**Hand-over after the customer visit: farm spreading drone**

The customer builds aircraft for a large farm-machinery maker, which sells them under its own name and reopens the price every year. They need a heavy-lift quadcopter that spreads seed and granular fertiliser on fields too wet for a tractor. Volume is 10,000 a year. It is a middle-priced product: cost counts in every piece, but a grounded aircraft in sowing week costs them more.

What they ask for:

- Payload 70 kg, with room for at least 100 litres.
- Six minutes (0.1 h) of hover at full load. Rated power is 18.8 kW in all, from 48.75 V batteries that suit their chargers.
- The acceptance test pulls each rotor mount upward with 540 N.
- At most 75 kg ready to fly without payload, and 3.5 m wide over the turning rotors.
- Packs down by hand, without tools, to 1.7 m wide for a trailer.
- Filled by hand from sacks, over an edge no higher than 750 mm.
- A battery weighs 8 kg at most and is changed without tools. A battery failure must still allow a landing.
- Feeds up to 150 litres a minute, adjustable in flight, and stops when told. From 3 m up it covers a strip 6 m wide.
- Flies planned lines to within 10 cm.

The same aircraft will also spray. The customer makes the liquid tank and its pumps, which end in two hoses of 8 mm outside diameter. The change between spreading and spraying happens in the field without tools. The spray outlets stay on the aircraft.

It works at up to 40 °C in fertiliser dust and is hosed down every evening (IPX6). Farm staff clean the parts that touch grain, so those must come apart by hand.

Processes and suppliers are open.

# The design

## What 70 kg asks of four rotors

I budget 58 kg for the empty aircraft with batteries. Laden, each rotor carries (58 + 70) × 9.81 / 4 = 314 N. The 540 N of the acceptance test is also my full thrust, 1.7 times hover.

| Choice | Taken | Rejected, and why |
|---|---|---|
| Rotor diameter | 1,524 mm | 1,200 mm needs about 5.1 kW each in hover, over the 4.7 kW share. 1,800 mm makes the aircraft 3.7 m wide |
| Arm tube | 50 mm, 2 mm wall | 40 mm, 2 mm wall: about 230 MPa at the root |
| Batteries | two in parallel | one: 10.8 kg of cells alone, and nothing left if it fails |
| Hopper | winged, on a latched module | plain box: its mouth lies under the frame |
| Metering | screw | sliding gate: flow changes with the grain |
| Spreading | upright swinging disc | flat spinning disc: also throws forward and back, at the legs |

The hover power is T^1.5 / √(2ρA), divided by an assumed rotor efficiency of 0.65. That gives 4.05 kW at the shaft for the 1,524 mm rotor. The motors stand about 1,652 mm apart and lean slightly inward, which leaves about 120 mm between neighbouring rotors.

## Motor and hub

| Axis | Needs | Has |
|---|---|---|
| Rotor | 19.5 N m in hover, or 19.5 × 138/128 = 21 N m if the empty aircraft weighs 68 kg; 19.5 × 540/314 = 33.5 N m at full thrust | 22 N m rated, 35 N m for seconds |
| Auger | to be measured with damp fertiliser | 3 N m rated, 3.9 N m peak, 900 rpm |
| Disc crank | to be measured | 2.1 N m rated, 3 N m peak, 660 rpm |

The rotor motor drives directly. Its margins are only about 5% and rest on the assumed rotor efficiency: torque and winding heat must be measured, and a shortfall needs a stronger motor. Two 6004 bearings carry its shaft, and a circlip under the lower inner ring takes the lift.

Full thrust takes 4,050 / 19.5 × √(540/314) = 272 rad/s, or 2,600 rpm. A 0.35 kg blade with its centre of mass 0.32 m out then pulls 0.35 × 0.32 × 272² = 8.3 kN. This gives about 25 MPa in the neck (a 38 × 11.2 mm ellipse), 8,300 / (16 × 11.4) = 46 MPa under the bush and 8,300 / (28 × 11.4) = 26 MPa beside it, with roughly three times that at the hole's edge. That glass-filled nylon carries this isn't shown: fatigue is still to be tested, and a failure there needs a wider eye. But it can be moulded at 80,000 blades a year, where laminated carbon would be slow. Blade and spar are moulded apart to keep the sections thin, then bonded.

The hub rocks 8° each way, so unequal blade lift does not bend the shaft. The clamp takes the pull of both blades, so I mill it from bar and do not rely on a casting there.

## Arms that pack down and stay open

At the root collar the test load bends the tube with 540 × 0.917 = 495 N m. With a section modulus of 3,450 mm³ that is 143 MPa, about half the yield of 6061-T6.

Front arms fold back by 140° and rear arms forward by 122°. The hinge axes lean 9° and 12°, so an arm rises as it folds and its weight then keeps it folded. The price is that lift tries to fold an open arm. On a rear arm the latch band must hold (540 × sin 12° × 0.645 + 35) / 0.078 = 1.4 kN, counting peak motor torque. I expect 1.6 kN from the squeezed rubber liner. That margin is thin, but past it the rubber gives only about 0.3 mm before the band's metal stops the arm. The band's 6 mm pins then see 1,400 / (4 × 28.3) = 12 MPa in shear.

## Frame

Two cast crossbeams hold the arm roots, and two extruded side beams join them. At each corner two 10 mm pins, 80 mm apart, take the arm's moment: 540 × 0.756 / 0.08 + 270 = 5.4 kN on the worse one. In the 4 mm web that is 134 MPa of bearing pressure.

## A hopper filled past the frame

The frame covers the middle, so the hopper spreads into wings 1,092 mm across, with a mouth on each side between the arms. The edge is 660 mm above the ground. The wing floors slope at 39°, so that grain runs to the outlet.

The hopper rests on the braces between the legs, and the legs belong to the module. The landing load of a full hopper therefore bypasses the aircraft's frame, but the spray tank needs legs of its own. Four toggle latches rated at 2 kN hold the module. Even if the whole thrust passed through them, each would see 540 N on average.

## Metering and throwing

The 100 mm screw with 60 mm pitch moves about 0.42 litre a turn, so 900 rpm gives about 375 l/min if full. The target needs it 40% full.

The disc swings 35° each way, 11 times a second. Its vane tips, about 0.17 m from the pivot, pass the middle at 7 m/s one way and 8 m/s the other. Falling 3 m takes 0.78 s, so reaching 3 m sideways needs about 4 m/s before drag. A directly driven disc would have to reverse 22 times a second. A crank, link and rocker let the motor run one way.

The linkage turns the disc, 0.22 kg at about 0.1 m, back harder at one end of its swing than at the other. At a steady 660 rpm the peak is about 1.16 × 69.1² = 5,500 rad/s². That takes 0.22 × 0.1² × 5,500 = 12.1 N m. Two hand-tight M5 screws, at about 500 N each, hold only 2 × 500 × 0.2 × 0.0115 = 2.3 N m by friction. Two 5 mm pins in the shaft's flange therefore carry the swing, with 12.1 / (2 × 0.0115) = 530 N each, or 35 MPa in the disc's 3 mm web, where wear is still to be tested.

The link then stands at about 49° to the rocker and pulls the drive's bridge with 12.1 / (0.024 × sin 49°) = 670 N. The two thumb screws through the bridge hold about 200 N, so four M3 screws also fix it to the disc cover and add about 400 N. Friction alone falls just short of the peak: the bridge may creep by up to 0.4 mm, until the M3 shanks stop it with 670 / (4 × 3 × 2.5) = 22 MPa in the cover. The pull the other way, about 300 N, is too weak to shift it back. This is to be tested; if the screws work loose, dowel pins must take the pull. The M3 screws also keep the drive together when the cover comes off.

## Materials and processes at 10,000 a year

| Pieces | Material | Process and what it asks |
|---|---|---|
| Crossbeams, hinges, motor bases, carriers, bells, forks, controller cases, leg sockets and tees | aluminium A380 | die casting; draft, then bored or drilled |
| Side beams, module rails | 6063-T6 | extruded, sawn, drilled |
| Arms, legs, braces, booms | 6061-T6 | sawn tube, drilled |
| Blade clamp | 6061-T6 | milled bar |
| Blades, spars, handles, nose frame, feeder, disc | PA6-GF30 | injection moulding; draft, inside corners mostly rounded |
| Hood, tip covers, grille | ASA | injection moulding; stands sunlight |
| Hopper | HDPE, 4 mm | rotomoulding; lids and trough slide on sleeves to absorb 2.5 mm |
| Lids | PP | injection moulding |
| Battery shell | 5052-H32 | stamped and bent |
| Battery base, frame and head; hub boxes | PC-ABS V0 | injection moulding |
| Crank and rocker; link | stainless; bronze | sintered; the link is oil-filled |
| Motor shaft; auger and disc shafts | stainless 420; 303 | turned |
| Grommets, boots, bumpers | EPDM | rubber moulding |

Bought parts include motor stators and magnets, both gearmotors, bearings, cells, latches, atomisers, radar, camera and antennas.

## Leads through a folding arm

A laden hover takes 90 A per speed controller, through 16 mm² leads inside the arm. They leave the inner tube, bend beside the pivot and enter the outer tube. Rubber grommets grip them at both sides. Each controller sits close to its motor, which keeps the 25 mm² phase leads short. Ducts along the side beams carry the cables that run aft and the ties between batteries.

The spray hoses run inside the rear arms to a twin coupler, which stays empty while spreading.

## Build and service

The spreader module, arms, motors, nose and batteries are built aside. The frame is pinned and screwed, then takes the arms, nose and cable ways. It is latched onto the module, and rotors and batteries come last.

In the field a battery lifts out once its catch is pulled aside. Three thumb screws free the disc unit, and the auger then slides out by hand. Four more open the disc unit, whose drive stays on the cover, and two thin ones free the disc from its pins. Another four let the trough down from the hopper.

## Check against the brief

| Target | Verdict |
|---|---|
| 70 kg payload | thrust is 1.7 times laden weight at 58 kg empty and 1.6 times at 68 kg; flight to be tested |
| 100 litres | met: 115, with the trough |
| 75 kg empty | budget 58 kg; adding up pieces and wiring points to about 68 kg. That passes by less than a tenth, so it isn't shown until the aircraft is weighed with steps 1 and 2 |
| 6 min, 18.8 kW, 48.75 V | voltage met. At 58 kg: 40 Ah / 360 A = 6.7 min and 17.6 kW. At 68 kg: just under 6 min with the batteries run flat, and 19.7 kW, plus up to 0.6 kW for the spreader. Time and power are missed unless weight comes off and the batteries hold more (step 2) |
| 540 N per mount | tube and frame pins hold by calculation; hinge castings and latch to be tested, the latch also without its rubber at 215 N m about the hinge, twice the load |
| 3.5 m over rotors | met: 3.18 m |
| 1.7 m packed | met: about 1.25 m over the folded blades |
| 750 mm filling edge | met: 660 mm |
| 8 kg battery, no tools | 6.7 kg by estimate, and 6.7 + 5.4 × 3/20 = 7.5 kg at 23 Ah (step 2); to be weighed with the cells of step 1 |
| Landing on one battery | missed when laden: hover takes 360 A, and one socket is rated at 250 A. With an empty hopper it takes about 140 A; to be tested (step 1) |
| 150 l/min, adjustable, stopping; 6 m strip | to be tested with real grain; the auger's CAN driver allows its speed to change in flight |
| 10 cm track | to be tested; two satellite-correction (RTK) antennas are fitted |
| Tool-free change to spraying | met on the aircraft: four latches, one plug, one twin hose coupler, two booms swung down. The customer's tank must bring its own legs and latch keepers |
| Cleaning by hand | met: once the plugs of the auger and disc motors are pulled, 13 hand screws part trough, auger, disc housing, disc and cover |
| IPX6 | to be tested; boxes have gaskets and boots, speed controllers are potted. The batteries stay open: water can reach the cells' board through the shell's vents, and the sockets' blades are bare. Board and contacts must be sealed first (step 3) |
| 40 °C, fertiliser dust | to be tested: at 68 kg I estimate 145 °C in the speed controllers, under their own rotors' wash. Against dust, the bearings must be ordered with seals (step 3) |
| Price | not costed |

The speed controllers' heat is the main open risk. In rotor wash at 40 °C I estimate transistor junctions at about 130 °C in hover and 155 °C at rated current, against their 175 °C. In still air the estimate is about 160 °C, above the 150 °C I want to hold, but each controller sits under the rotor that loads it. At 68 kg the hover estimate in that wash is 40 + 90 × (138/128)² = 145 °C. Rated current exceeds my 150 °C even in the wash, so the case needs more fin area, or the board transistors with lower losses (step 3). The first sample must settle it.

The model below does not have these changes yet. All hold up its release, 1 for safety, 2 and 3 because the brief asks for them:

1. Size cells, fuse, plug, socket and ties so that one battery lands the full load with its 13 cells down to 3.3 V: 19,700 / 42.9 = 459 A at 68 kg. This adds weight, and the cells must be tested at 20 C.
2. Fit batteries of 23 Ah and still take off 8 kg net, first from castings and hopper wall, and work out their strength again. At 60 kg, hover needs 17.6 × (130/128)^1.5 = 18.0 kW and the spreader up to 12 A × 48.75 V = 0.6 kW. That makes 18.6 kW, to be measured, and six minutes leave 2.24 − 1.86 = 0.38 kWh, a sixth, for landing.
3. Seal the cells' board and the battery contacts against jets, order the bearings with seals, and give the speed controllers more fin area or transistors with lower losses.

design.py (build123d, millimetres) builds the pieces and their assembly, and ends with product, the parts list, where each made piece names the folder of its shop programs. Its other words: bodies: what moves as one, the first standing still; joins: how the copies of a body hold; joints: a tree, each at 0 in the pose drawn; stops: copies that meet at the end of a range; loops: pins that close a linkage; order: each copy with the way it comes from, and how far; show: about six seconds of the product at work; limbs: a latch, tab or flap that bends as part of its piece; carries: the load of its use; yearly: how many are made in a year; spec: the ratings, loads, sizes and flows of such a product; drives: what moves each axis; tools: tool points with their payload; balances: it walks, flies, swims or balances; harnesses: wires and cables with their ends, holds and runs, cut to length. Part 1 of 5:

FILE: design.py
"""Heavy-lift farm quadcopter with a seed spreader. The nose points to +y."""

import math
from collections import defaultdict
from itertools import product as every

from build123d import *


BOTH = (1, -1)
DRAFT = 1.0
WALL = 2.5                      # mouldings
CAST_WALL = 3.0                 # die castings
COVE, ROOT_COVE = 1.3, 0.6      # a moulding's inside corners: between walls, and at the roots of ribs and bosses
SHUT_OFF = 4                    # the lean of a face on which one half of a mould shuts on the other
STOCK = 0.5                     # left on a casting where it is machined
PITCH = {3: 0.5, 4: 0.7, 5: 0.8, 6: 1.0}
CLEAR = {3: 3.4, 4: 4.5, 5: 5.5, 6: 6.6, 8: 8.2}
RIVET_NUT_D, HOPPER_NUT_D, RIVET_FLANGE = 7, 7.5, 1
PILOT, TAPPING_CLEAR = 2.8, 3.9  # for the 3.5 mm thread-forming screws
WASHER_M8 = (8.4, 16, 1.6)
INSERT_HOLE = 4                 # for the heat-set inserts M3

# Centre frame
MID_Y = -50                     # middle of frame and module, behind the middle of the rotors
ROOT_X, ROOT_Y, ROOT_Z = 140, 238, 786
SWEEP = {"front": 43, "rear": 38}
DIHEDRAL = 1.5
BEAM_HALF, END_HALF = 35, 36    # half height of a crossbeam, half width of its end face
BEAM_INNER = -34
ROOT_DEPTH, ROOT_BOX = 46, 49
TRUSS_BAY, TRUSS_RIB, TRUSS_RAIL = 64, 1.6, 15
FLANGE_BOLT, FLANGE_THICK, COLLAR_BOLT = (27, 26), 7, (14, 37)
LOCK_SCREW_X = -22
SIDE_IN, SIDE_OUT, SIDE_LOW, SIDE_HALF = 112, 132, 720, 177
SIDE_WALL, SIDE_WEB, SIDE_LAND = 2, 4, 5.5
TOP_Z = ROOT_Z + BEAM_HALF
TONGUE_PINS, TONGUE_END, TONGUE_THICK, SHEAR_PIN = (-77, -157), -170, 8, 10
TONGUE_BOLTS = list(every(TONGUE_PINS, (-20, 20)))
SOCKET_BOLT, SOCKET_Y = (52, 22), -40
BUS_TERMINAL, TIE_TERMINAL, DATA_SOCKET = (38, -60, -3), (42, -82), (-20, -66, -44)
SOCKET_LOW, COUPLER_Y, COUPLER_HALF = -30, -85, 28
NOSE_BOLT = (105, 20)
TRAY_BOLT, TRAY_DEPTH = (30, -18), 23
HANDLE_X, HANDLE_WIDE, HANDLE_SEAMS = 116, 32, (-185, -20)
HANDLE_BOLT = {"front": 6, "rear": 6}
LATCH_Y = (-125, 115)
LATCH_BOLTS = ((-12, 735), (12, 735), (0, 781))    # the upper one goes into the crossbeam's tongue
LOCATOR_Y, LOCATOR_D = 160, 10
KEEPER_BOLTS = ((-12, 698), (12, 698))
DUCT_HALF, DUCT_BOLT = 140, (60, 757)
GUIDE_BOLT, GUIDE_HALF = (17, 795), 30
FINGER_HALF, FINGER_ROOT, FINGER_OPEN, LEDGE = 6, 780, 4.2, (11, 3)  # the batteries' catches
ANTENNA_X, ANTENNA_Y, ANTENNA_D, ANTENNA_TOP, ANTENNA_SEAT = 171, 150, 38, 965, 22
ANTENNA_BOLTS, ANTENNA_FOOT = ((-49, -60), (-49, -92)), 5

# Arms: x runs outward along the tube
ARM_LENGTH = {"front": 938, "rear": 873}
BAND_AT = {"front": 345, "rear": 306}
HINGE_ROLL = {"front": 9, "rear": 12}   # an arm rises as it folds, and past the top its weight keeps it folded
FOLD, STOWED_HUB = {"front": 140, "rear": 122}, {"front": 109, "rear": 65}
ARM_JAW = (70, -38)
SEAT_D, TUBE_D, TUBE_FLATS, TUBE_WALL, CABLE_WAY = 50, 49.8, 47.6, 2, 43
PIVOT_X, PIVOT_Y = -78, 16
SLEEVE_D, SLEEVE_START, INNER_SEAT = 58, -165, -120
KNUCKLE_START, OUTER_SEAT, KNUCKLE_END = -42, -36, 34
EAR_IN, EAR_OUT, EAR_R, CHEEK_OUT, PIVOT_BOSS = 21, 30, 15.5, 37, 38.8
PIVOT_D, PIVOT_GRIP, DOWEL_HOLE = 12, 80, 5.97
LINER_SEAT, LINER_THICK, LINER_HALF = 62, 2.5, 10.5
INNER_LOCK, OUTER_LOCK = -148, 26
LUG_Z, BAND_HALF, BAND_BACK, LUG_OUT, LEVER_IN, LEVER_OUT = 43, 7, 44, 12, 15.5, 18.3
HOOK_THICK, HOOK_FLANK, HOOK_KEY = 3.04, 5, (-17, 41.5)
LEVER_PIVOT = (24, 39)
BAND_OPEN, LEVER_OPEN, CATCH_OPEN = 114, 72, 5
ESC_X, ESC_HALF, ESC_WIDE, ESC_LOW, ESC_CEILING, ESC_TOP = -178, 62, 33, 36, 57, 71
ESC_BOARD, ESC_SIDE_BOLT, SADDLE_BOLT = (112, 56), (32, 44), (52, -31.5)
ESC_BOARD_BOLTS = [(x, s * y) for x, y in ((-52, 7.5), (-6, 24), (36, 24)) for s in BOTH]
ESC_SUPPLY, ESC_PHASES, ESC_SIGNAL, ESC_ATOMISER = (-41.3, 0), (50.5, 0), (-29.3, -6.1), (-29.3, 6.1)
ESC_THICK, POWER_PITCH, POWER_HOLE, SOCKET_HIGH, SNOUT_HALF = 3, 12, 6.5, 13, 19.4
ESC_BOARD_Z, HEAT_SEAT, HEAT_GAP, HEAT_PAD = 53.5, (-9, 44, -19, 19), 0.75, 1
CAPACITOR_D, CAPACITORS = 14, [(-48 + 14.6 * k, s * 19.6) for k in range(3) for s in BOTH]
LOOM_SLOT, GROMMET_X, LOOM_D = (-220, -184, 28), (-10, -300, -70), {"front": 15.2, "rear": 17.4, "tip": 12}
CLIP_X, CLIP_TOP, LIP_ROOT = -92, 29.5, (14.1, -51)
BASE_HALF, BASE_TOP, BASE_LOW, MOTOR_BOLT = 30, 88, -42, (20, 35)
BASE_LOCK, TIP_BOLT, TIP_WAY, FOOT_BOLT = 18, (12.5, 38), (15, 18), (-17, 2)
BOOM_PIVOT, BOOM_D, BOOM_WALL, BOOM_LENGTH, BOOM_OPEN = (24, -72), 25, 1.5, 215, 90
ATOMISER_PORT = (-76, 31)

# Motor and rotor: z from the tube's axis
STATOR_BORE, STATOR_D, STATOR_LOW, STATOR_HIGH, SLOTS, POLES = 104, 138, 97, 27, 36, 42
YOKE_D, BELL_D, BELL_LOW, BELL_TOP = 150, 155, 87, 135
SHAFT_D, BEARING_D, BEARING_WIDE, BEARING_Z = 20, 42, 12, (93, 111)  # 6004
JOURNAL_D, BEARING_BORE = SHAFT_D + 0.01, BEARING_D - 0.02  # k5 and N7
SHAFT_SEAT, SHAFT_HEAD, SHAFT_LOW = 25, 28, 89.5
COVER_BOLT_R, PHASE_X, PHASE_PITCH, PHASE_LOW = 48, -62, 10, 76
FORK_BOLT, FORK_TOP, FORK_IN, FORK_OUT = (27, 16), 141, 25.1, 33
TEETER_Z, TEETER, BLADE_Z, BLADE_BOLT = 182, 8, 169, 52
TEETER_SLEEVE, WELL_X, WELL_D, WELL_DEEP = 12, 45, 18, 3
CLAMP_HALF, CLAMP_END, JAW_GAP, JAW = 24, 22, 7.1, 6.9
BLADE_FOLD, ROOT_HALF, ROOT_D = (-103.5, 103.5), 6, 44
BLADE_PIN, BLADE_BUSH, SPAR_RIM, SPAR_EYE, EYE_FLOOR = 12, 16, 3, 0.15, 0.45
# distance from the bolt, chord, leading edge, pitch angle, camber, thickness, height of the chord line, taper toward the trailing edge
# The neck is a solid ellipse; further out the mass lies forward, so that lift does not twist the blade.
BLADE_ROWS = [(6, 37, 18.5, 0, 0, 11.2, 0, 0.5), (36, 38, 19, 0, 0, 11.2, 0, 0.5), (64, 54, 23, 9, 2, 11.2, 0, 1.1),
              (104, 88, 33, 18, 3.6, 11.2, 3, 2), (144, 102, 37, 19.5, 4, 11, 5.8, 2), (220, 98, 36, 16.5, 3.8, 10.2, 9.2, 2),
              (350, 84, 31, 12.5, 3.2, 8.4, 16.2, 2.1), (500, 66, 24, 9.5, 2.4, 6.4, 26, 2.3), (620, 51, 17, 8, 1.8, 4.7, 35.7, 2.4),
              (680, 39, 8, 7.3, 1.4, 3.5, 41.6, 2.4), (710, 22, -4, 7, 0.8, 2.2, 45, 2.4)]
# distance from the bolt, and the share of the chord at which the spar ends
SPAR_ROWS = [(9, 0.92), (36, 0.92), (50, 0.88), (64, 0.8), (84, 0.68), (104, 0.6), (144, 0.59), (220, 0.57), (350, 0.5), (560, 0.34)]

# Nose: y forward from the front crossbeam, tipped down
NOSE_TIP, NOSE_LENGTH, NOSE_LOW, NOSE_HEEL, DECK_Z = 9, 150, -32, 30, 22
RADAR_Y, RADAR_Z, RADAR_D, RADAR_X = 199, 7, 88, (-112, 58)
RADAR_BOLT, RADAR_SOCKET = (50, 16), (36, -4)
FC_Y, FC_HALF, FC_BOARD, FC_BOARD_Z, FC_BOLT, FC_BOARD_BOLT = 76, (38, 64), (66, 116), 13, (33, 69), (28, 22)
HUB_Y, HUB_HALF, HUB_BOARD, HUB_BOARD_BOLT = 84, (62, 38), (114, 66), (52, 28)
HOOD_BOLTS, HOOD_POST = ((10, 54), (120, 54)), 45.2
# y, half width, height of the crown
HOOD_ROWS = [(-88, 62, 81), (-50, 57, 86), (-4, 48, 88), (40, 48, 88), (100, 48, 87), (160, 48, 83)]

# Batteries: y toward their socket
PACK_Y, PACK_HALF, PACK_LOW, SHELL_LOW, HEAD_LOW, HEAD_TOP = 73, (88, 67), 589, 595, 826, 890
SHELL_THICK, SHELL_RADIUS = 1.21, 8
PACK_BOLT_Y, PACK_BOLT_Z, PLUG_BOLT, PLUG_FLANGE = 22, (603, 818), (42, 856), 2.5
GRIP_X, BUMPER_LOW = 52, 852
CELLS_HALF, CELLS_TOP, PACK_VOLTS = (76.2, 62), 790, 48.75
CELL_PAD, CELL_PAD_X, CELL_GAP, SKIRT_LOW = ((15, 50), 5), 52, 3.5, 812

# Spreader module
RAIL_WIDE, RAIL_LOW, BAR_Y = 25, 688, 268
LEG_TOP, LEG_FOOT, LEG_D, FITTING_D = (111, 262, RAIL_LOW), (357, 420, 18), 35, 42
CORNER_BOLTS = ((68, BAR_Y), (119.5, 212), (119.5, 228))
LEG_BORE, LEG_FLANGE = LEG_D + 0.3, 10
LEG_START, LEG_SOCKET, TEE_AT, FOOT_SEAT, FOOT_HIGH = 20, 68, 382, 22, 105
LEG_BOLTS = (48, 322, 660)
BRACE_D, BRACE_BOLT, REST_Y = 25, 41, (-174, 100)
HOPPER_WALL, HOPPER_TOP, HOPPER_LOW, HOPPER_BACK, HOPPER_FRONT, PANEL_Y = 4, 660, 272, -266, 192, -290
WING_TIP, WING_ROOT, SADDLE_Z = (546, 620), (120, HOPPER_LOW), 582
HOPPER_PLAN = ((360, HOPPER_BACK), (546, -150), (546, 60), (360, HOPPER_FRONT))
OUTLET_FRONT = 40
VALLEY = 4                      # the radius of the hopper's hollow corners
BOW_PANEL, BOW_CHEEK, BOW_STEP = 295, 310, 12  # hopper and trough hold 115 litres
LID_PIVOT, LID_CROWN, LID_OPEN = (226, 644), 4, 92
HOPPER_SLEEVE, HOPPER_PLAY = (8, 8), 2.5  # lids and trough slide on sleeves by the hopper's moulding tolerance
LID_STUD, LID_TAB = (-45, 640), 16
PANEL_SCREW = (62, 522)
TROUGH_TOP, TROUGH_BOLT, TROUGH_Y = 292, (112, 297), (-245, -24)
AUGER_Z, AUGER_D, AUGER_PITCH, AUGER_HEX, AUGER_START, FLIGHTS = 179, 100, 60, 14, -47, 4
BARREL_BOLTS = ((-92, 0), (92, 0), (0, -76))
DRIVE_BOLT, DRIVE_Y, AUGER_BEARING_BORE = 27, -12, 27.92
HOUSING_Y, HOUSING_R, HOUSING_FLAT = (-300, -345), 126, 10
BRIDGE_Y, BRIDGE_BOLT, CAP_BOLT, CAP_END = -380, 115, 46, -462
DISC_Y, DISC_R, VANE_R, SWING = -337, 106, 139, 35
DISC_PIVOT, ROCKER, LINK_PIN, SWING_SHAFT = 36, 24, 8, 12  # the disc hangs above the motor's axis
CRANK = ROCKER * math.sin(math.radians(SWING))
LINK = math.sqrt(DISC_PIVOT ** 2 + CRANK ** 2 - ROCKER ** 2)    # both strokes take the same time
CRANK_Y, LINK_Y, ROCKER_Y = (-374, -366), (-365.7, -358.7), (-358.4, -349.4)
DISC_HUB, DISC_FLANGE, DISC_SEAT = -325.5, (32, -324.5, -317.5), 27.92
JUNCTION_Z, JUNCTION_HALF, JUNCTION_BOARD, JUNCTION_BOARD_BOLT = 443, (48, 32), (86, 54), (38, 22)
SENSOR_Z, PLUG_Z = 556, 674

ROTOR_POSE = {"front right": (-12, -5), "front left": (-122, 7), "rear left": (-104, -5), "rear right": (14, 6)}


# ---------------------------------------------------------------- sketches and features

PLANES = {"X": Plane.YZ, "Y": Plane.XZ, "Z": Plane.XY}
WAYS = {"X": Vector(1, 0, 0), "Y": Vector(0, 1, 0), "Z": Vector(0, 0, 1)}
X, Y, Z = WAYS.values()
POCKETS = []                    # each cored pocket with the way that it opens, for the toolmaker


def sin(angle):
    return math.sin(math.radians(angle))


def cos(angle):
    return math.cos(math.radians(angle))


def polar(r, angle):
    return r * cos(angle), r * sin(angle)


def corners(u, v):
    return [(a * u, b * v) for a, b in every(BOTH, BOTH)]


def outline(*points):
    """A sketch through (u, v) or (u, v, corner radius)."""
    if sum(a[0] * b[1] - a[1] * b[0] for a, b in zip(points, points[1:] + points[:1])) < 0:
        points = points[::-1]
    with BuildSketch() as sketch:
        Polygon(*[p[:2] for p in points], align=None)
        for u, v, radius in (p for p in points if len(p) > 2 and p[2]):
            fillet(sketch.vertices().sort_by_distance((u, v, 0))[0], radius)
    return sketch.face()


def symmetric(*half):
    """An outline whose right half is given."""
    return outline(*half, *[(-p[0], *p[1:]) for p in half[::-1] if p[0]])


def rect(u0, u1, v0, v1, r=0):
    return outline((u0, v0, r), (u1, v0, r), (u1, v1, r), (u0, v1, r))


def oblong(half_u, half_v, r=0):
    return rect(-half_u, half_u, -half_v, half_v, r)


def disc(d, u=0, v=0):
    with BuildSketch() as sketch, Locations((u, v)):
        Circle(d / 2)
    return sketch.face()


def hexagon(flats, u=0, v=0, sides=6, turn=0):
    with BuildSketch() as sketch, Locations((u, v)):
        RegularPolygon(flats / 2, sides, major_radius=False, rotation=turn)
    return sketch.face()


def slot(a, b, wide):
    with BuildSketch() as sketch, Locations(((a[0] + b[0]) / 2, (a[1] + b[1]) / 2)):
        SlotCenterToCenter(math.dist(a, b), wide, rotation=math.degrees(math.atan2(b[1] - a[1], b[0] - a[0])))
    return sketch.face()


def inset(sketch, by):
    return Face(sketch.outer_wire().offset_2d(-by, kind=Kind.INTERSECTION)) if by else sketch


def pad(sketch, axis, start, end, draft=0):
    """The sketch extruded along an axis, narrowing toward the end. Its u, v are y, z along X; x, z along Y; x, y along Z."""
    way = WAYS[axis]
    solid = Solid.extrude(Pos(way * start) * PLANES[axis].location * sketch.face(), way * (end - start))
    if draft:
        sides = [f for f in solid.faces() if abs(f.normal_at().dot(way)) < 1e-6]
        solid = solid.draft(sides, Plane(way * start, z_dir=way * (end - start)), draft)
    return solid


def basin(sketch, axis, start, end, draft=DRAFT, radius=COVE):
    """A pad whose end is rounded all round: the room of a moulded pocket."""
    solid = pad(sketch, axis, start, end, draft)
    return solid.fillet(radius, [e for e in solid.edges() if abs(e.center().dot(WAYS[axis]) - end) < 0.01])


def twin(sketch, axis, start, end, parting=0, draft=DRAFT):
    """A pad that narrows both ways from the parting."""
    return pad(sketch, axis, parting, start, draft) + pad(sketch, axis, parting, end, draft)


def block(x0, x1, y0, y1, z0, z1):
    return Solid.make_box(abs(x1 - x0), abs(y1 - y0), abs(z1 - z0), Plane((min(x0, x1), min(y0, y1), min(z0, z1))))


def rod(d, axis, start, end, u=0, v=0, draft=0):
    return pad(disc(d, u, v), axis, start, end, draft)


def turned(*profile, axis="Z"):
    """A profile of (radius, place along the axis) revolved."""
    solid = Solid.revolve(Plane.XZ.location * outline(*profile), 360, Axis.Z)
    return {"X": Rot(0, 90, 0), "Y": Rot(-90, 0, 0), "Z": Rot(0, 0, 0)}[axis] * solid


def pair(solid, plane=Plane.YZ):
    return [solid, solid.mirror(plane)]


def around(solid, count, axis=Axis.Z):
    return [solid.rotate(axis, 360 * k / count) for k in range(count)]


def grow(*solids):
    add([s for solid in solids for s in solid.solids()])


def cut(*solids, opens=None):
    solids = [s for solid in solids for s in solid.solids()]
    add(solids, mode=Mode.SUBTRACT)
    if opens:
        POCKETS.extend((solid, opens) for solid in solids)


def sharp_edges(solid, least=45):
    """Each with the normals of its two faces."""
    normals = defaultdict(list)
    for face in solid.faces():
        for edge in face.edges():
            normals[edge].append(face.normal_at(edge @ 0.5))
    return {edge: both for edge, both in normals.items() if len(both) == 2 and both[0].get_angle(both[1]) > least}


def cove(part, radius, where=lambda at: True):
    """Rounds the sharp inside corners that the part has so far, or those whose middle lies where it is asked."""
    solid = part.part.solid()
    fillet([edge for edge, (a, b) in sharp_edges(solid).items() if where(edge @ 0.5) and solid.is_inside(edge @ 0.5 + (a - b).normalized() * 0.05)], radius)


def spot(at, out):
    """A place whose z points out."""
    return Plane(Vector(at), z_dir=Vector(out)).location


def point(frame, *at):
    return (frame * Pos(*at)).position


def way(frame, along):
    return point(frame, along) - frame.position


def hole(at, along, d, depth, **more):
    return dict(at=Vector(at), along=Vector(along), d=d, depth=depth, **more)


def tapped(at, along, size, depth):
    return hole(at, along, round(size - PITCH[size] + 0.01, 1), depth + 2 * PITCH[size], tap=size, tap_depth=depth)


def reamed(at, along, d, depth):
    return hole(at, along, round(d - (0.2 if d < 13 else 0.5), 1), depth, ream=d)


def moved(frame, holes):
    return [dict(h, at=point(frame, h["at"]), along=way(frame, h["along"])) for h in holes]


def drill(holes):
    for h in holes:
        r, deep = h.get("ream", h["d"]) / 2, h["depth"]
        mouth = [(h["tap"] / 2, -0.4), (h["tap"] / 2, h["tap_depth"]), (r, h["tap_depth"])] if "tap" in h else [(r, -0.4)]
        cut(spot(h["at"], h["along"]) * turned((0, -0.4), *mouth, (r, deep), (0, deep + 0.6 * r)))


# ---------------------------------------------------------------- centre frame

def beam_face(end):
    return END_HALF * cos(SWEEP[end])


def arm_root(end, side):
    """An arm's root in its crossbeam, whose y points away from the middle of the frame."""
    return Pos(side * ROOT_X, 0, 0) * Rot(0, 0, 90 - side * (90 - SWEEP[end])) * Rot(0, -DIHEDRAL, 0)


def crossbeam_casting(end):
    a, face = SWEEP[end], beam_face(end)
    at = lambda u, v, r=0: (ROOT_X + u * cos(a) - v * sin(a), u * sin(a) + v * cos(a), r)
    high, bay, butt = BEAM_HALF - CAST_WALL, TRUSS_BAY / 2, SIDE_HALF - ROOT_Y
    tongue = SIDE_OUT - SIDE_WEB
    with BuildPart() as part:
        grow(pad(symmetric(at(1, END_HALF - sin(a) / cos(a)), at(1, -END_HALF), at((tongue + 0.3 - at(0, -END_HALF)[0]) / cos(a), -END_HALF),
                           (tongue + 0.2, butt), (tongue - 11, butt), (84, BEAM_INNER, 10)), "Z", -BEAM_HALF, BEAM_HALF))
        cut(*[arm_root(end, s) * block(0, 20, -60, 60, -60, 60) for s in BOTH])
        cut(*pair(block(at(0, -END_HALF)[0] - 2.5, 200, -60, 60, -60, 60)))
        sockets, backs = (pair(pad(outline(at(0, v), at(-ROOT_BOX, v), at(-ROOT_BOX, -70), at(0, -70)), "Z", -50, 50)) for v in (END_HALF, 70))
        # three bays of crossed ribs, with two lower rails and two bosses
        rails = [pad(rect(-100, 100, s * TRUSS_RAIL - 1.3, s * TRUSS_RAIL + 1.3), "Y", -1, face - 5, DRAFT) for s in BOTH]
        bosses = [rod(9, "Y", -1, face - 1, s * TRUSS_BAY, -TRUSS_RAIL, DRAFT) for s in BOTH]
        for x in (-TRUSS_BAY, 0, TRUSS_BAY):
            ring = [(x - bay, -high - 0.8), (x + bay, -high - 0.8), (x + bay, high + 0.8), (x - bay, high + 0.8)]
            cells = [Face(inset(outline((x, 0), p, q), TRUSS_RIB / 2 + 1.8).outer_wire().offset_2d(1.8)) for p, q in zip(ring, ring[1:] + ring[:1])]
            cut(*[pad(cell, "Y", face, 0, DRAFT) - sockets for cell in cells], opens="+Y")
        grow(*[rail - sockets for rail in rails], *bosses)
        # the cable room on the inner side and the two arm sockets
        cut(pad(oblong(tongue - TONGUE_THICK, high, 2), "Y", butt, -CAST_WALL, DRAFT) - backs, opens="-Y")
        reach = (99.5 - at(0, END_HALF - 3.5)[0]) / cos(a)
        room = outline(at(-7, 3.5 - END_HALF, 2), at(-7, (face - 5 + 7 * sin(a)) / cos(a), 2), (99.5, face - 5, 2),
                       at(reach, END_HALF - 3.5), at(4 - ROOT_BOX, END_HALF - 3.5, 1.5), at(4 - ROOT_BOX, 27, 1.5), at(8 - ROOT_BOX, 25),
                       at(8 - ROOT_BOX, -25), at(4 - ROOT_BOX, -27, 1.5), at(4 - ROOT_BOX, 3.5 - END_HALF, 1.5))
        cut(*pair(pad(room, "Z", -BEAM_HALF, BEAM_HALF - 5, 0.7)), opens="-Z")
        grow(*pair(pad(slot(SOCKET_BOLT, (SOCKET_BOLT[0], high - 2), 9), "Y", -2, SOCKET_Y, DRAFT)))
        grow(*pair(pad(rect(TRAY_BOLT[0] - 5, TRAY_BOLT[0] + 5, 1 - BEAM_HALF, 7 - BEAM_HALF, 1), "Y", -2, TRAY_BOLT[1] - 6, DRAFT)))
        grow(*pair(pad(rect(tongue - TONGUE_THICK, tongue + 5, -30, 30), "Y", butt + 2, TONGUE_END, 0.6) & block(0, tongue, 0, TONGUE_END, -50, 50)))
    return part.part


ROOT_HOLES = [tapped((0, v, z), -X, 5, 10) for v, z in corners(*FLANGE_BOLT)]


def crossbeam_holes(end):
    holes = []
    for s in BOTH:
        holes += [tapped((s * (SIDE_OUT - SIDE_WEB), y, z), X * -s, 5, TONGUE_THICK + 2) for y, z in TONGUE_BOLTS]
        holes += [hole((s * (SIDE_OUT - SIDE_WEB), y, 0), X * -s, SHEAR_PIN, 9) for y in TONGUE_PINS]
        holes += [tapped((s * (SIDE_OUT - SIDE_WEB), abs(LATCH_Y[end == "front"]) - ROOT_Y, LATCH_BOLTS[2][1] - ROOT_Z), X * -s, 5, TONGUE_THICK + 2)]
        holes += [tapped((s * SOCKET_BOLT[0], SOCKET_Y, SOCKET_BOLT[1]), Y, 4, 10),
                  tapped((s * TRAY_BOLT[0], TRAY_BOLT[1], -BEAM_HALF), Z, 4, 9),
                  tapped((s * HANDLE_X, HANDLE_BOLT[end], BEAM_HALF), -Z, 5, 8),
                  tapped((s * (ROOT_X + LOCK_SCREW_X * cos(SWEEP[end])), LOCK_SCREW_X * sin(SWEEP[end]), BEAM_HALF), -Z, 5, 8)]
        if end == "front":
            holes += [tapped((s * NOSE_BOLT[0], beam_face(end), t * NOSE_BOLT[1]), -Y, 5, 8) for t in BOTH]
    return holes


def crossbeam(end):
    with BuildPart() as part:
        add(crossbeam_casting(end))
        for side in BOTH:
            root = arm_root(end, side)
            cut(root * rod(SEAT_D, "X", 1, -ROOT_DEPTH), root * rod(CABLE_WAY, "X", 0, -ROOT_BOX - 2))
            drill(moved(root, ROOT_HOLES))
        drill(crossbeam_holes(end))
    return part.part


def make_front_crossbeam():
    return crossbeam("front")


def make_rear_crossbeam():
    return crossbeam("rear")


def side_beam_section():
    """Seen along the beam, from its outer face."""
    wide, low = SIDE_OUT - SIDE_IN, ROOT_Z - 38
    lands = [rect(-wide, SIDE_LAND - wide, z - 4, z + 4, 1) for _, z in (DUCT_BOLT, GUIDE_BOLT)] + [rect(-wide, -6, TOP_Z - 4.5, TOP_Z, 1)]
    return rect(-wide, 0, SIDE_LOW, TOP_Z, 2) - [rect(SIDE_WALL - wide, -SIDE_WEB, a, b, 1) - lands for a, b in
                                                 ((SIDE_LOW + SIDE_WALL, low - SIDE_WALL), (low, TOP_Z - SIDE_WEB))]


def side_beam_holes(side):
    inner = side * (SIDE_IN - SIDE_OUT)
    return [*[hole((0, s * (ROOT_Y + y), ROOT_Z + z), X * -side, CLEAR[5], 5) for s in BOTH for y, z in TONGUE_BOLTS],
            *[hole((0, s * (ROOT_Y + y), ROOT_Z), X * -side, SHEAR_PIN, 5) for s in BOTH for y in TONGUE_PINS],
            *[hole((0, y + u, z), X * -side, RIVET_NUT_D if u else CLEAR[5], 5) for y in LATCH_Y for u, z in LATCH_BOLTS],
            *[hole((-side * RAIL_WIDE / 2, s * LOCATOR_Y, SIDE_LOW), Z, LOCATOR_D + 0.8, 3) for s in BOTH],
            *[tapped((inner, s * DUCT_BOLT[0], DUCT_BOLT[1]), X * side, 4, 7) for s in BOTH],
            *[tapped((inner, y + u, GUIDE_BOLT[1]), X * side, 4, 7) for y, u in corners(PACK_Y, GUIDE_BOLT[0])],
            *[tapped((side * (ANTENNA_X + u - SIDE_OUT), ANTENNA_Y - MID_Y + v, TOP_Z), -Z, 4, 6) for u, v in ANTENNA_BOLTS]]


def side_beam(side):
    with BuildPart() as part:
        grow(pad(side_beam_section(), "Y", -SIDE_HALF, SIDE_HALF).rotate(Axis.Z, 90 - 90 * side))
        drill(side_beam_holes(side))
    return part.part


def make_right_side_beam():
    return side_beam(1)


def make_left_side_beam():
    return side_beam(-1)


def duct_section():
    low, high = SIDE_LOW + 4, DUCT_BOLT[1] - 6
    return outline((0, low), (-16, low, 3), (-16, high, 3), (-1.6, high), (-1.6, high + 12), (0, high + 12),
                   (0, high - 1.6), (-14.4, high - 1.6, 1.4), (-14.4, low + 1.6, 1.4), (0, low + 1.6))


DUCT_HOLES = [hole((-1.6, s * DUCT_BOLT[0], DUCT_BOLT[1]), X, 4.8, 3) for s in BOTH]


def make_wiring_duct():
    with BuildPart() as part:
        grow(pad(duct_section(), "Y", -DUCT_HALF, DUCT_HALF))
        drill(DUCT_HOLES)
    return part.part


def make_cable_tray():
    """Hangs under a crossbeam; the looms cross in it."""
    with BuildPart() as part:
        plan = symmetric((112, 26, 8), (SIDE_OUT, 4, 8), (SIDE_OUT, -50, 5))
        grow(pad(plan, "Z", 0, -TRAY_DEPTH, 3))
        cut(basin(inset(plan, WALL), "Z", 0, WALL - TRAY_DEPTH, 3, 1.2), opens="+Z")
        cut(pad(rect(-120, 120, -60, -42), "Z", 0, WALL - TRAY_DEPTH, 3),
            *pair(pad(rect(48, 84, 15, 36), "Z", 0, WALL - TRAY_DEPTH, 5)), opens="+Z")
        for s in BOTH:
            x, y = s * TRAY_BOLT[0], TRAY_BOLT[1]
            grow(rod(15, "Z", 1 - TRAY_DEPTH, 0, x, y, 2))
            cove(part, COVE, lambda at: math.dist((at.X, at.Y), (x, y)) < 9)
            cut(rod(10.5, "Z", -TRAY_DEPTH, -WALL, x, y, 2), rod(CLEAR[4], "Z", -3, 0, x, y), opens="-Z")
    return part.part


def handle_side(by):
    """The handle's back, from the rear crossbeam over the batteries to the front one."""
    back, front = MID_Y - ROOT_Y - 22, MID_Y + ROOT_Y + 22
    half = HANDLE_WIDE / 2 - by
    profile = outline((back - 2, -40), (back + 1, 47, 17), (-130, 76, 200), (25, 113, 70), (front - 1, 26, 17), (front + 1, -40))
    body = pad(inset(profile, by), "X", -30, 30) & pad(symmetric((half + 1.2, -50), (half - 0.8, 130)), "Y", -400, 400)
    return body.fillet(14 - by, [e for e in body.edges() if abs(e.center().X) > 5 and e.center().Z > -30])


HANDLE_BOLT_Y = (MID_Y - ROOT_Y - HANDLE_BOLT["rear"], MID_Y + ROOT_Y + HANDLE_BOLT["front"])


def make_handle():
    with BuildPart() as part:
        grow(handle_side(0))
        cut(*[pad(rect(y - 0.4, y + 0.4, 30, 130), "X", 0, 30 * s, -DRAFT) - handle_side(0.5) for y, s in every(HANDLE_SEAMS, BOTH)])
        cut(handle_side(3), opens="-Z")
        cut(pad(outline((-330, -60), (-330, 0), (-256, 0), (-244, 24, 8), (-126, 43, 100), (20, 78, 40), (150, 16, 10),
                        (160, 0), (169, 0), (170, 7), (178, 7), (179, 0), (230, 0), (230, -60)), "X", -30, 30), opens="-Z")
        for y in HANDLE_BOLT_Y:     # screw wells
            grow(rod(15.5, "Z", 0, 60, 0, y, -DRAFT) & handle_side(1.5))
            cut(rod(10.5, "Z", 4, 70, 0, y, -DRAFT), rod(CLEAR[5], "Z", 0, 4, 0, y), opens="+Z")
    return part.part


def antenna_base():
    with BuildPart() as part:
        tab = outline((-58, -102, 8), (-40, -102, 8), (-36, -56, 20), (14, -20), (-20, 6), (-58, -52, 20))
        grow(pad(tab, "Z", 0, 16, DRAFT))
        cut(basin(inset(tab, 4), "Z", 16, ANTENNA_FOOT, radius=0.9))
        grow(turned((0, 0), (28, 0), (27.5, ANTENNA_SEAT, 2), (0, ANTENNA_SEAT)))
        cut(basin(disc(50), "Z", 0, ANTENNA_SEAT - 3), rod(16.4, "Z", 0, ANTENNA_SEAT),
            pad(rect(-34, -20, -5, 5), "Z", 0, 12, 4), opens="-Z")
        cut(*[rod(CLEAR[4], "Z", 0, ANTENNA_FOOT, *at) for at in ANTENNA_BOLTS])
    return part.part


def mirrored(make, plane):
    """The other hand of a moulding, pockets and all."""
    first = len(POCKETS)
    with BuildPart() as part:
        add(make())
        mirror(about=plane, mode=Mode.REPLACE)
    other = {"X": {"+X": "-X", "-X": "+X"}, "Y": {"+Y": "-Y", "-Y": "+Y"}}["X" if plane == Plane.YZ else "Y"]
    POCKETS[first:] = [(solid.mirror(plane), other.get(opens, opens)) for solid, opens in POCKETS[first:]]
    return part.part


def make_right_antenna_base():
    return antenna_base()


def make_left_antenna_base():
    return mirrored(antenna_base, Plane.YZ)


def make_rtk_antenna():
    high = ANTENNA_TOP - TOP_Z - ANTENNA_SEAT
    with BuildPart() as part:
        grow(turned((0, -19), (5, -19), (5, -11), (8, -11), (8, 0), (25, 0), (25, 4), (ANTENNA_D / 2, 9, 3),
                    (ANTENNA_D / 2, high, 3), (0, high)))
    return part.part


def make_antenna_nut():
    with BuildPart() as part:
        grow(pad(hexagon(22) - disc(16), "Z", 0, 5))
    return part.part


def make_cellular_antenna():
    """A rod aerial, glued under the handle's back."""
    with BuildPart() as part:
        grow(rod(10, "Y", -45, 45))
    return part.part


FINGER_X = SIDE_IN - PACK_HALF[0] - LEDGE[0] - 0.4


def battery_guide(has_catch):
    """x runs inward from the side beam."""
    rib, low, window = SIDE_IN - PACK_HALF[0] - 0.3, 772, FINGER_HALF + 2
    deep = rib - 5.3
    with BuildPart() as part:
        grow(pad(rect(-GUIDE_HALF, GUIDE_HALF, low, HEAD_LOW, 5), "X", 0, deep, 0.6))
        cut(*pair(basin(rect(window + 3, GUIDE_HALF - WALL, low + WALL, HEAD_LOW - 3.5, 3), "X", deep, 3), Plane.XZ))
        cut(*[rod(CLEAR[4], "X", 0, 3, s * GUIDE_BOLT[0], GUIDE_BOLT[1]) for s in BOTH])
        grow(*pair(pad(outline((deep, low + 1), (rib, low + 8), (rib, HEAD_LOW - 9), (deep, HEAD_LOW - 1)), "Y", 0, 20)
                   & pad(rect(window, window + 3, low, HEAD_LOW), "X", deep, rib, DRAFT), Plane.XZ))
        if not has_catch:
            cut(basin(rect(-window, window, low + WALL, HEAD_LOW - 3.5, 3), "X", deep, 3))
        else:   # a finger snaps over the head's ledge; one hand pulls it aside while the other lifts the battery
            x, z = FINGER_X, HEAD_LOW + LEDGE[1] + 0.3
            cut(pad(rect(-window, window, low + 4, 860), "X", deep, x - 3, DRAFT), opens="+X")
            cut(pad(rect(-window - 0.4, window + 0.4, low + 3.6, 860), "X", 0, x - 3, SHUT_OFF), opens="-X")
            finger = outline((x - 3, low + 3), (x + 3, low + 3), (x, FINGER_ROOT), (x, z), (x + 3.2, z), (x + 3.2, z + 2), (x, z + 9), (x, z + 18), (x - 3, z + 18))
            grow(pad(finger, "Y", -20, 20) & pad(rect(-FINGER_HALF, FINGER_HALF, low, 860), "X", x - 3, deep, DRAFT))
    return part.part


def make_battery_guide():
    return battery_guide(False)


def make_battery_catch():
    return battery_guide(True)


def make_battery_socket():
    """In the crossbeam's coordinates: shell, ears, terminal recesses, guide pins and contact blades."""
    top = HEAD_LOW - ROOT_Z - 1
    with BuildPart() as part:
        grow(pad(rect(-42, 42, -92, SOCKET_Y, 5), "Z", SOCKET_LOW, top), pad(slot((-SOCKET_BOLT[0], SOCKET_BOLT[1]), SOCKET_BOLT, 14), "Y", SOCKET_Y, SOCKET_Y - 3))
        cut(*pair(pad(rect(-76, -48, -22, 12, 4), "X", 38, 42)))
        grow(*[block(x - 1, x + 1, -88, -74, top, top + 14) for x in range(-21, 22, 6)], *pair(rod(6, "Z", top, top + 16, 29, -81, 3)))
        x, y, z = DATA_SOCKET
        grow(block(x - 18, x, y - 10, y + 10, SOCKET_LOW, z - 10))
        cut(rod(4, "Z", SOCKET_LOW, SOCKET_LOW + 8, 0, COUPLER_Y))
        cut(*pair(rod(CLEAR[4], "Y", SOCKET_Y, SOCKET_Y - 3, *SOCKET_BOLT)), pad(disc(12, y, z) - disc(8, y, z), "X", x, x - 9))
    return part.part


def make_hose_coupler():
    """Two self-sealing sockets, into which the spray tank's pumps plug"""
    with BuildPart() as part:
        grow(pad(oblong(COUPLER_HALF, 7, 2), "Z", 0, -3), *pair(pad(rect(7, COUPLER_HALF, -7, 7, 2), "Z", 0, -18)), *pair(rod(13, "Z", -18, -32, 17, 0)))
        cut(rod(CLEAR[4], "Z", 0, -3), *pair(rod(8, "Z", -22, -32, 17, 0)))
    return part.part


def make_module_latch():
    """A shut toggle latch: x runs outward from the side beam."""
    with BuildPart() as part:
        grow(pad(symmetric((19, 727, 3), (19, 745), (8, 760), (8, 789, 5)), "X", 0, 3))
        grow(pad(outline((3, 742), (14, 742, 4), (14, 756), (9, 773), (3, 773)), "Y", -7, 7))
        grow(pad(rect(-22, 22, 704, 752, 5) - rect(-18, 18, 708, 748, 2), "X", 9, 13))
        cut(*[rod(CLEAR[5], "X", 0, 3, *at) for at in LATCH_BOLTS])
    return part.part


def make_latch_keeper():
    with BuildPart() as part:
        grow(pad(rect(-19, 19, 691, 717, 3), "X", 0, 3), pad(outline((3, 708), (16, 708), (16, 712), (3, 717)), "Y", -6, 6))
        cut(*[rod(CLEAR[5], "X", 0, 3, *at) for at in KEEPER_BOLTS])
    return part.part


# ---------------------------------------------------------------- arms

def tube_section():
    """Round, with a flat on each side."""
    return (disc(TUBE_D) & oblong(TUBE_FLATS / 2, 30)) - (disc(TUBE_D - 2 * TUBE_WALL) & oblong(TUBE_FLATS / 2 - TUBE_WALL, 30))


def inner_tube_span(end):
    return -ROOT_DEPTH, BAND_AT[end] + INNER_SEAT


def outer_tube_span(end):
    return BAND_AT[end] + OUTER_SEAT - ARM_LENGTH[end], BASE_HALF - 0.5


def lock_holes(x, end):
    """For the hinge's lock screw, on whichever side the hinge is closed."""
    outs = [Vector(0, s * cos(HINGE_ROLL[end]), -sin(HINGE_ROLL[end])) for s in BOTH]
    return [hole(X * x + out * 25, -out, 5.3, 6) for out in outs]


def inner_tube_holes(end):
    return [hole((LOCK_SCREW_X + 0.6, 0, 25), -Z, 5.5, 5), *lock_holes(BAND_AT[end] + INNER_LOCK, end)]


def outer_tube_holes(end):
    return [*lock_holes(BAND_AT[end] + OUTER_LOCK - ARM_LENGTH[end], end), hole((CLIP_X, 0, 25), -Z, PILOT, 5),
            *[hole((x, y, 0), (0, -y / 25, 0), 5.3, 6) for x, y in corners(BASE_LOCK, 25)]]


def inner_tube(end):
    with BuildPart() as part:
        grow(pad(tube_section(), "X", *inner_tube_span(end)))
        drill(inner_tube_holes(end))
    return part.part


def outer_tube(end):
    with BuildPart() as part:
        grow(pad(tube_section(), "X", *outer_tube_span(end)))
        cut(pad(slot((LOOM_SLOT[0], 0), (LOOM_SLOT[1], 0), LOOM_SLOT[2]), "Z", 10, 30))
        drill(outer_tube_holes(end))
    return part.part


def make_front_inner_tube():
    return inner_tube("front")


def make_rear_inner_tube():
    return inner_tube("rear")


def make_front_outer_tube():
    return outer_tube("front")


def make_rear_outer_tube():
    return outer_tube("rear")


def loom_grommet(kind):
    """Shuts an arm's tube and grips the loom, whose leads are threaded one by one before their root ends are finished"""
    bore, hub = disc(TUBE_D - 2 * TUBE_WALL + 0.6) & oblong(TUBE_FLATS / 2 - TUBE_WALL + 0.3, 30), LOOM_D[kind] / 2 + 3
    with BuildPart() as part:
        grow(twin(bore - disc(LOOM_D[kind]), "X", -5, 5))
        cut(*pair(turned((hub, 5), (hub + 0.3, 1.5), (18.5, 1.5), (18.8, 5), axis="X")))
    return part.part


def make_loom_grommet():
    return loom_grommet("front")


def make_rear_loom_grommet():
    return loom_grommet("rear")


def make_tip_grommet():
    return loom_grommet("tip")


FLANGE_SPLIT, FLANGE_EAR = 0.5, 9.4
HALF_FLANGE_HOLES = [*[hole((0, FLANGE_BOLT[0], s * FLANGE_BOLT[1]), X, 5.8, 8) for s in BOTH],
                     hole((COLLAR_BOLT[0], FLANGE_EAR, COLLAR_BOLT[1]), -Y, CLEAR[5], 10),
                     tapped((COLLAR_BOLT[0], FLANGE_SPLIT, -COLLAR_BOLT[1]), Y, 5, 11)]


def half_flange_casting():
    with BuildPart() as part:
        grow(pad(oblong(END_HALF - 2, BEAM_HALF, 7), "X", 0, FLANGE_THICK, DRAFT), turned((0, 0), (29.6, 0), (29.2, 21, 1), (0, 21), axis="X"))
        ears = outline((-1, -44), (21, -43.6, 6), (21, 43.6, 6), (-1, 44))
        grow(pad(ears, "Y", 0, 10) & pad(oblong(FLANGE_EAR + 0.13, 50), "X", 0, 22, 0.55))
        cut(block(0, 30, FLANGE_SPLIT, -40, -50, 50))
        cut(rod(TUBE_D, "X", 0, 21) + block(0, 21, 0, -30, -TUBE_D / 2, TUBE_D / 2), opens="-Y")
    return part.part


def make_half_flange():
    with BuildPart() as part:
        add(half_flange_casting())
        drill(HALF_FLANGE_HOLES)
    return part.part


LOCK_BOSS, HINGE_BADGE = 32, (-45, -21, -21, 21)


def hinge_trough_casting():
    """The fixed half of the fold: open toward +y, and alike above and below so that it serves both hands."""
    start, trough = INNER_SEAT + 5, SLEEVE_D / 2 + 0.1
    with BuildPart() as part:
        plan = outline((start + 0.5, -34), (LUG_OUT, -34), (LUG_OUT, 0), (-LUG_OUT - 1, 0), (-LUG_OUT - 8, 10, 5), (PIVOT_X + 14, 34, 16), (start + 0.5, 34), (start, 0))
        box = twin(rect(start - 5, -52, -CHEEK_OUT + 1, CHEEK_OUT - 1), "Y", -34, 34) & pad(rect(-34, 60, -CHEEK_OUT, CHEEK_OUT, 16), "X", start, 0)
        nose = rod(68, "X", -60, LUG_OUT) + pad(symmetric((35.5, 0), (35, 34)).rotate(Axis.Z, -90), "X", -60, -LUG_OUT - 5)
        grow((box + nose) & pad(plan, "Z", -50, 50))
        grow(turned((0, SLEEVE_START), (SLEEVE_D / 2 - 1, SLEEVE_START), (SLEEVE_D / 2 - 1, start - 10, 6), (31.5, start + 0.5), (0, start + 0.5), axis="X"))
        grow(rod(11, "Y", -20, -LOCK_BOSS, INNER_LOCK, 0, 3))
        lug = outline((-13, 29), (-7, LUG_Z + 7, 6), (7, LUG_Z + 7, 6), (7, 35), (0, 32))
        for x in (BAND_HALF + 0.3, -LUG_OUT):
            grow(*pair(pad(lug, "X", -20, 20) & twin(rect(x, x + LUG_OUT - BAND_HALF - 0.3, 0, 60), "Y", -20, 20, draft=0.6), Plane.XY))
        grow(pad(rect(*HINGE_BADGE, 4), "Y", -24, -40, 2))      # a framed recess beside the lever
        cut(pad(inset(rect(*HINGE_BADGE, 5), 3.4), "Y", -40, -34.2, 3), opens="-Y")
        grow(*pair(pad(rect(-7, 7, 6.9, 11.1), "Y", -31.5, -37, 2), Plane.XY))      # ledges for the lever's catch
        room = twin(rect(start + 5, -56, -EAR_OUT - 0.4, EAR_OUT + 0.4, 3), "Y", -30, 1) & pad(rect(-30, 60, -33, 33, 12), "X", start, 0)
        cut(room, pad(rect(start + 5, 30, -EAR_OUT - 0.4, EAR_OUT + 0.4, 3), "Y", 0, 40, -0.6), rod(2 * trough, "X", -60, 30), opens="+Y")
        cut(pad(outline((start + 5.5, 24.1), (start + 5.5, 40), (start - 11, 40)), "Z", -EAR_OUT - 0.4, EAR_OUT + 0.4))      # the folded knuckle's stop
        grow(*pair(rod(26, "Z", 33, PIVOT_BOSS, PIVOT_X, PIVOT_Y, 10), Plane.XY))
        cut(rod(SEAT_D - 2 * STOCK, "X", SLEEVE_START, INNER_SEAT - STOCK, draft=0.7), rod(CABLE_WAY + 1, "X", INNER_SEAT - 1, start + 6, draft=2), opens="-X")
    return part.part


TROUGH_HOLES = [reamed((PIVOT_X, PIVOT_Y, PIVOT_BOSS), -Z, PIVOT_D + 2, 2 * PIVOT_BOSS + 2), tapped((INNER_LOCK, -LOCK_BOSS, 0), Y, 5, 10),
                *[reamed((LUG_OUT, 0, s * LUG_Z), -X, DOWEL_HOLE, 2 * LUG_OUT + 2) for s in BOTH]]


def make_hinge_trough():
    with BuildPart() as part:
        add(hinge_trough_casting())
        cut(rod(SEAT_D, "X", SLEEVE_START, INNER_SEAT))
        drill(TROUGH_HOLES)
    return part.part

def hinge_knuckle_casting():
    r = SLEEVE_D / 2
    with BuildPart() as part:
        # two ears, joined by a web on the side toward which the arm folds
        ears = outline((-20, -24), (-20, r - 0.4), *[(PIVOT_X - EAR_R, PIVOT_Y + s * EAR_R, 14) for s in BOTH], (KNUCKLE_START - 6, -24, 10))
        grow(twin(ears, "Z", -EAR_OUT, EAR_OUT) & turned((0, -99), (45, -99), (45, -72), (r - 0.5, -24), (0, -24), axis="X"))
        add(rod(SLEEVE_D, "X", -120, 0) + pad(outline((-120, -52), (0, -16), (0, 16), (-120, 52)), "Y", 0.4, 40), mode=Mode.INTERSECT)
        cut(pad(rect(-50, PIVOT_Y + 9, -EAR_IN - 1.2, EAR_IN + 1.2, 4), "X", -110, KNUCKLE_START, DRAFT), opens="-X")
        grow(turned((0, KNUCKLE_START), (r, KNUCKLE_START), (r, LUG_OUT + 0.5), (r + 3, LUG_OUT + 0.6), (r + 3, LUG_OUT + 4), (r, LUG_OUT + 6),
                    (r - 1, KNUCKLE_END), (0, KNUCKLE_END), axis="X"))
        grow(pad(oblong(5.5, 4.5), "Y", -24, -LOCK_BOSS).translate((OUTER_LOCK, 0, 0)))
        cut(rod(SEAT_D - 2 * STOCK, "X", KNUCKLE_END, OUTER_SEAT + STOCK, draft=0.6), rod(CABLE_WAY + 2, "X", OUTER_SEAT + 1, KNUCKLE_START, draft=2), opens="+X")
    return part.part


KNUCKLE_HOLES = [reamed((PIVOT_X, PIVOT_Y, EAR_OUT), -Z, PIVOT_D, 2 * EAR_OUT + 2), tapped((OUTER_LOCK, -LOCK_BOSS, 0), Y, 5, 10)]


def make_hinge_knuckle():
    with BuildPart() as part:
        add(hinge_knuckle_casting())
        cut(rod(SEAT_D, "X", KNUCKLE_END, OUTER_SEAT))
        drill(KNUCKLE_HOLES)
    return part.part


BAND_HOLES = [reamed((BAND_HALF, 0, -LUG_Z), -X, 6.1, 2 * BAND_HALF + 2), reamed((LUG_OUT, *LEVER_PIVOT), -X, DOWEL_HOLE, 2 * LUG_OUT + 2)]


def latch_band_casting():
    y, z = LEVER_PIVOT
    with BuildPart() as part:
        side = outline((-6, -LUG_Z - 13, 1.5), (22, -46, 20), (BAND_BACK, -20, 30), (BAND_BACK, 18, 30), (y + 7, z + 6.5, 6), (y - 7, z + 6.5, 6),
                       (y - 9, 15), (9, -20), (8, -LUG_Z + 7, 1), (-6, -LUG_Z + 7, 5))
        side -= [disc(SLEEVE_D + 0.6), disc(LINER_SEAT) & rect(0, 40, -LINER_HALF - 1, LINER_HALF + 1)]
        grow(twin(side, "X", -BAND_HALF, BAND_HALF), twin(disc(12.4, y, z), "X", -LUG_OUT, LUG_OUT))
        for pocket in (outline((18, 32, 2), (35, 34.5, 2), (39.5, 9, 2)), outline((5.5, -48.5, 2), (25, -38, 2), (15, -30.5, 2)),
                       slot((26, -29.5), (33, -17.5), 5.5), slot((36.5, -10.5), (37.5, 8), 5.5)):
            cut(*pair(pad(pocket, "X", BAND_HALF, 2, 3)))
        cut(*pair(rod(4.6, "X", LUG_OUT, 0, y, z, 2)), *pair(rod(4.6, "X", BAND_HALF, 0, 0, -LUG_Z, 2)))
    return part.part


def make_latch_band():
    with BuildPart() as part:
        add(latch_band_casting())
        drill(BAND_HOLES)
    return part.part


def make_band_liner():
    """The shut band squeezes it by a fifth: 1.6 kN hold the arm on its stop, against 1.4 kN at full thrust"""
    with BuildPart() as part:
        grow(pad((disc(LINER_SEAT) - disc(LINER_SEAT - 2 * LINER_THICK)) & rect(0, 40, -LINER_HALF, LINER_HALF), "X", -6, 6))
    return part.part


CATCH_ROOT = (-41, 33)


def hook_mouth(play=0):
    """Its flank is steeper than the arc about the lever's pivot, so that the pull lies 2 mm past centre and holds the lever shut."""
    flank = lambda z: (z - LUG_Z) * sin(HOOK_FLANK) / cos(HOOK_FLANK) - 3 / cos(HOOK_FLANK) - play
    roof = LUG_Z + 3.05 + play
    return outline((flank(36.5) - 3, 30), (flank(36.5), 36.5), (flank(roof), roof, 2), (4, roof, 2), (7, 30))


def hook_plate_blank():
    y, z = LEVER_PIVOT
    plate = outline((-24, 34.2, 3), (y - 10, 34.2), (y + 7, z - 7, 6), (y + 7, z + 9, 5), (-5, 52.8, 24), (-24, 43, 3))
    return plate - [hook_mouth(), disc(6.1, y, z), disc(4.1, *HOOK_KEY)]


def make_hook_plate():
    """One inside each cheek of the lever carries the band's pull from pin to pin"""
    with BuildPart() as part:
        grow(pad(hook_plate_blank(), "X", 0, HOOK_THICK))
    return part.part


def make_latch_lever():
    """Its steel hooks wedge over the trough's upper pin and draw the band shut; a springy finger under its tail snaps below the trough's ledge."""
    y, z = LEVER_PIVOT
    back = [(y + 9, z + 13, 9), (-6, 58, 30), (-42, 39), (-56, 30.5), (-54.4, 27.5), (-40, 35.4, 10)]
    under = [(-5, 54, 26), (y + 12, z + 9.5)]
    with BuildPart() as part:
        grow(twin(outline(*back, (-36, 38), (-24, 31, 4), (-10, 35), (y - 10, 35), (y + 9, z - 10, 7)), "X", -LEVER_OUT, LEVER_OUT))
        cut(pad(outline((-36, 20), (-36, 38), *under, (y + 12, 20)), "X", -20, 20)
            & pad(symmetric((LEVER_IN + 0.3, 20), (LEVER_IN - 0.15, 60)), "Y", -70, 70), opens="-Z")
        cut(pad(rect(-5, 5, -31, -19, 2), "Z", 36, 60, 3), opens="-Z")     # window
        grow(pad(outline((-39.6, 36), (-37.4, 6.6), (-36, 6.6), (-36, 5.6), (-41, 0), (-42.4, 1), (-39.6, 6), (-42.2, 35)), "X", -6, 6))
        cut(pad(hook_mouth(0.4), "X", -20, 20), rod(6.2, "X", -20, 20, y, z), rod(3.94, "X", -20, 20, *HOOK_KEY))
    return part.part


CARRIER_GATE = 35


def motor_base_casting():
    seat = BASE_TOP - 6.5
    with BuildPart() as part:
        grow(pad(symmetric((18, BASE_LOW), (18, seat - 0.5, 4), (42, seat + 1), (42, BASE_TOP)), "X", -BASE_HALF, BASE_HALF)
             & pad(oblong(BASE_HALF, 42, 9), "Z", -50, 100))
        grow(rod(59, "X", -BASE_HALF, BASE_HALF), *[rod(12, "Y", y * 0.8, y, x, 0, 5) for x, y in corners(BASE_LOCK, LOCK_BOSS)])
        grow(*[pad(slot((x, y / 2), (x, y), 10), "Z", seat, seat + 3) for x, y in corners(*MOTOR_BOLT)])
        for s, opens in ((1, "+X"), (-1, "-X")):
            rooms = [rect(-15, 15, 20, seat + 0.5, 2), rect(-15, 15, BASE_LOW + 6, -20, 1.5)]
            cut(*[pad(room, "X", s * BASE_HALF, s * 1.5, 1.2) - rod(57, "X", s * 40, 0, draft=-1.2) for room in rooms],
                rod(SEAT_D - 2 * STOCK, "X", s * BASE_HALF, 0, draft=DRAFT), opens=opens)
        grow(*pair(rod(9, "X", 0, BASE_HALF, *TIP_BOLT, DRAFT), Plane.XZ))
        ribs = [rect(2 - BASE_HALF, BASE_HALF - 2, 46, 49), *[rect(x - 1.5, x + 1.5, 20, seat + 1) for x in (-7, 7)]]
        grow(*[half for rib in ribs for half in pair(pad(rib, "Y", 17.5, 21, 3), Plane.XZ)])
        cut(rod(BEARING_D + 0.2, "Z", BASE_TOP, BASE_TOP - 2), opens="+Z")
        cut(rod(8, "Z", BASE_TOP, BASE_TOP - 2.4), rod(10, "Z", BASE_TOP, BASE_TOP - 0.4, 0, CARRIER_GATE), opens="+Z")    # clear the motor's gate marks
    return part.part


MOTOR_BASE_HOLES = [*[hole((x, y, BASE_TOP), -Z, CLEAR[5], 8) for x, y in corners(*MOTOR_BOLT)],
                    *[tapped((x, y, 0), (0, -y / LOCK_BOSS, 0), 5, 10) for x, y in corners(BASE_LOCK, LOCK_BOSS)],
                    *[tapped((BASE_HALF, s * TIP_BOLT[0], TIP_BOLT[1]), -X, 4, 9) for s in BOTH],
                    *[tapped((x, 0, BASE_LOW), Z, 5, 8) for x in FOOT_BOLT]]


def make_motor_base():
    with BuildPart() as part:
        add(motor_base_casting())
        cut(rod(SEAT_D, "X", -BASE_HALF, BASE_HALF))
        drill(MOTOR_BASE_HOLES)
    return part.part


def make_tip_cover():
    def shape(by):
        return (pad(rect(by - 29, 29 - by, by - 32, 48 - by, 9 - by), "X", 0, 38, 2)
                & pad(inset(outline((-9, -32), (18, -32), (36, -14, 6), (36, 14, 6), (18, 32), (-9, 32)), by), "Z", -50, 60))

    def well(wide, floor):
        return pad(slot(TIP_BOLT, (TIP_BOLT[0], TIP_BOLT[1] + 20), wide), "X", floor, 40, -DRAFT)
    with BuildPart() as part:
        grow(shape(0))
        cut(pad(symmetric((29 - WALL, WALL - 32, 6.5), (29 - WALL, 48 - WALL, 5.5)), "X", 0, 38, 2)
            & pad(outline((-9, -31), (15.5, -31), (36 - WALL, -13, 5), (36 - WALL, 13, 5), (15.5, 31), (-9, 31)), "Z", -50, 60), opens="-X")
        grow(*pair(well(13, 0) & shape(1), Plane.XZ))
        cove(part, 1.2)
        cut(*pair(well(8.4, WALL), Plane.XZ), *pair(rod(CLEAR[4], "X", 0, WALL, *TIP_BOLT), Plane.XZ), opens="+X")
        cove(part, 0.3)
        x, y = TIP_WAY
        notch = pad(outline((0, y - 8.2), (x + 7, y - 6.9, 6.8), (x + 7, y + 6.9, 6.8), (0, y + 8.2)), "Z", -36, -22) & pad(oblong(40, 34), "X", 0, 30, SHUT_OFF)
        cut(*pair(notch, Plane.XZ), opens="-X")
        cut(pad(slot((0, -18), (0, 30), 7), "X", 36, 35.3, 30))
    return part.part


LAMP_X, LENS_HIGH = (-ESC_HALF + 1, -ESC_HALF + 19), 10


def snout_room(start, end):
    return pad(rect(start, end, -SNOUT_HALF, SNOUT_HALF), "Z", ESC_LOW, ESC_CEILING - 1, 1.5)
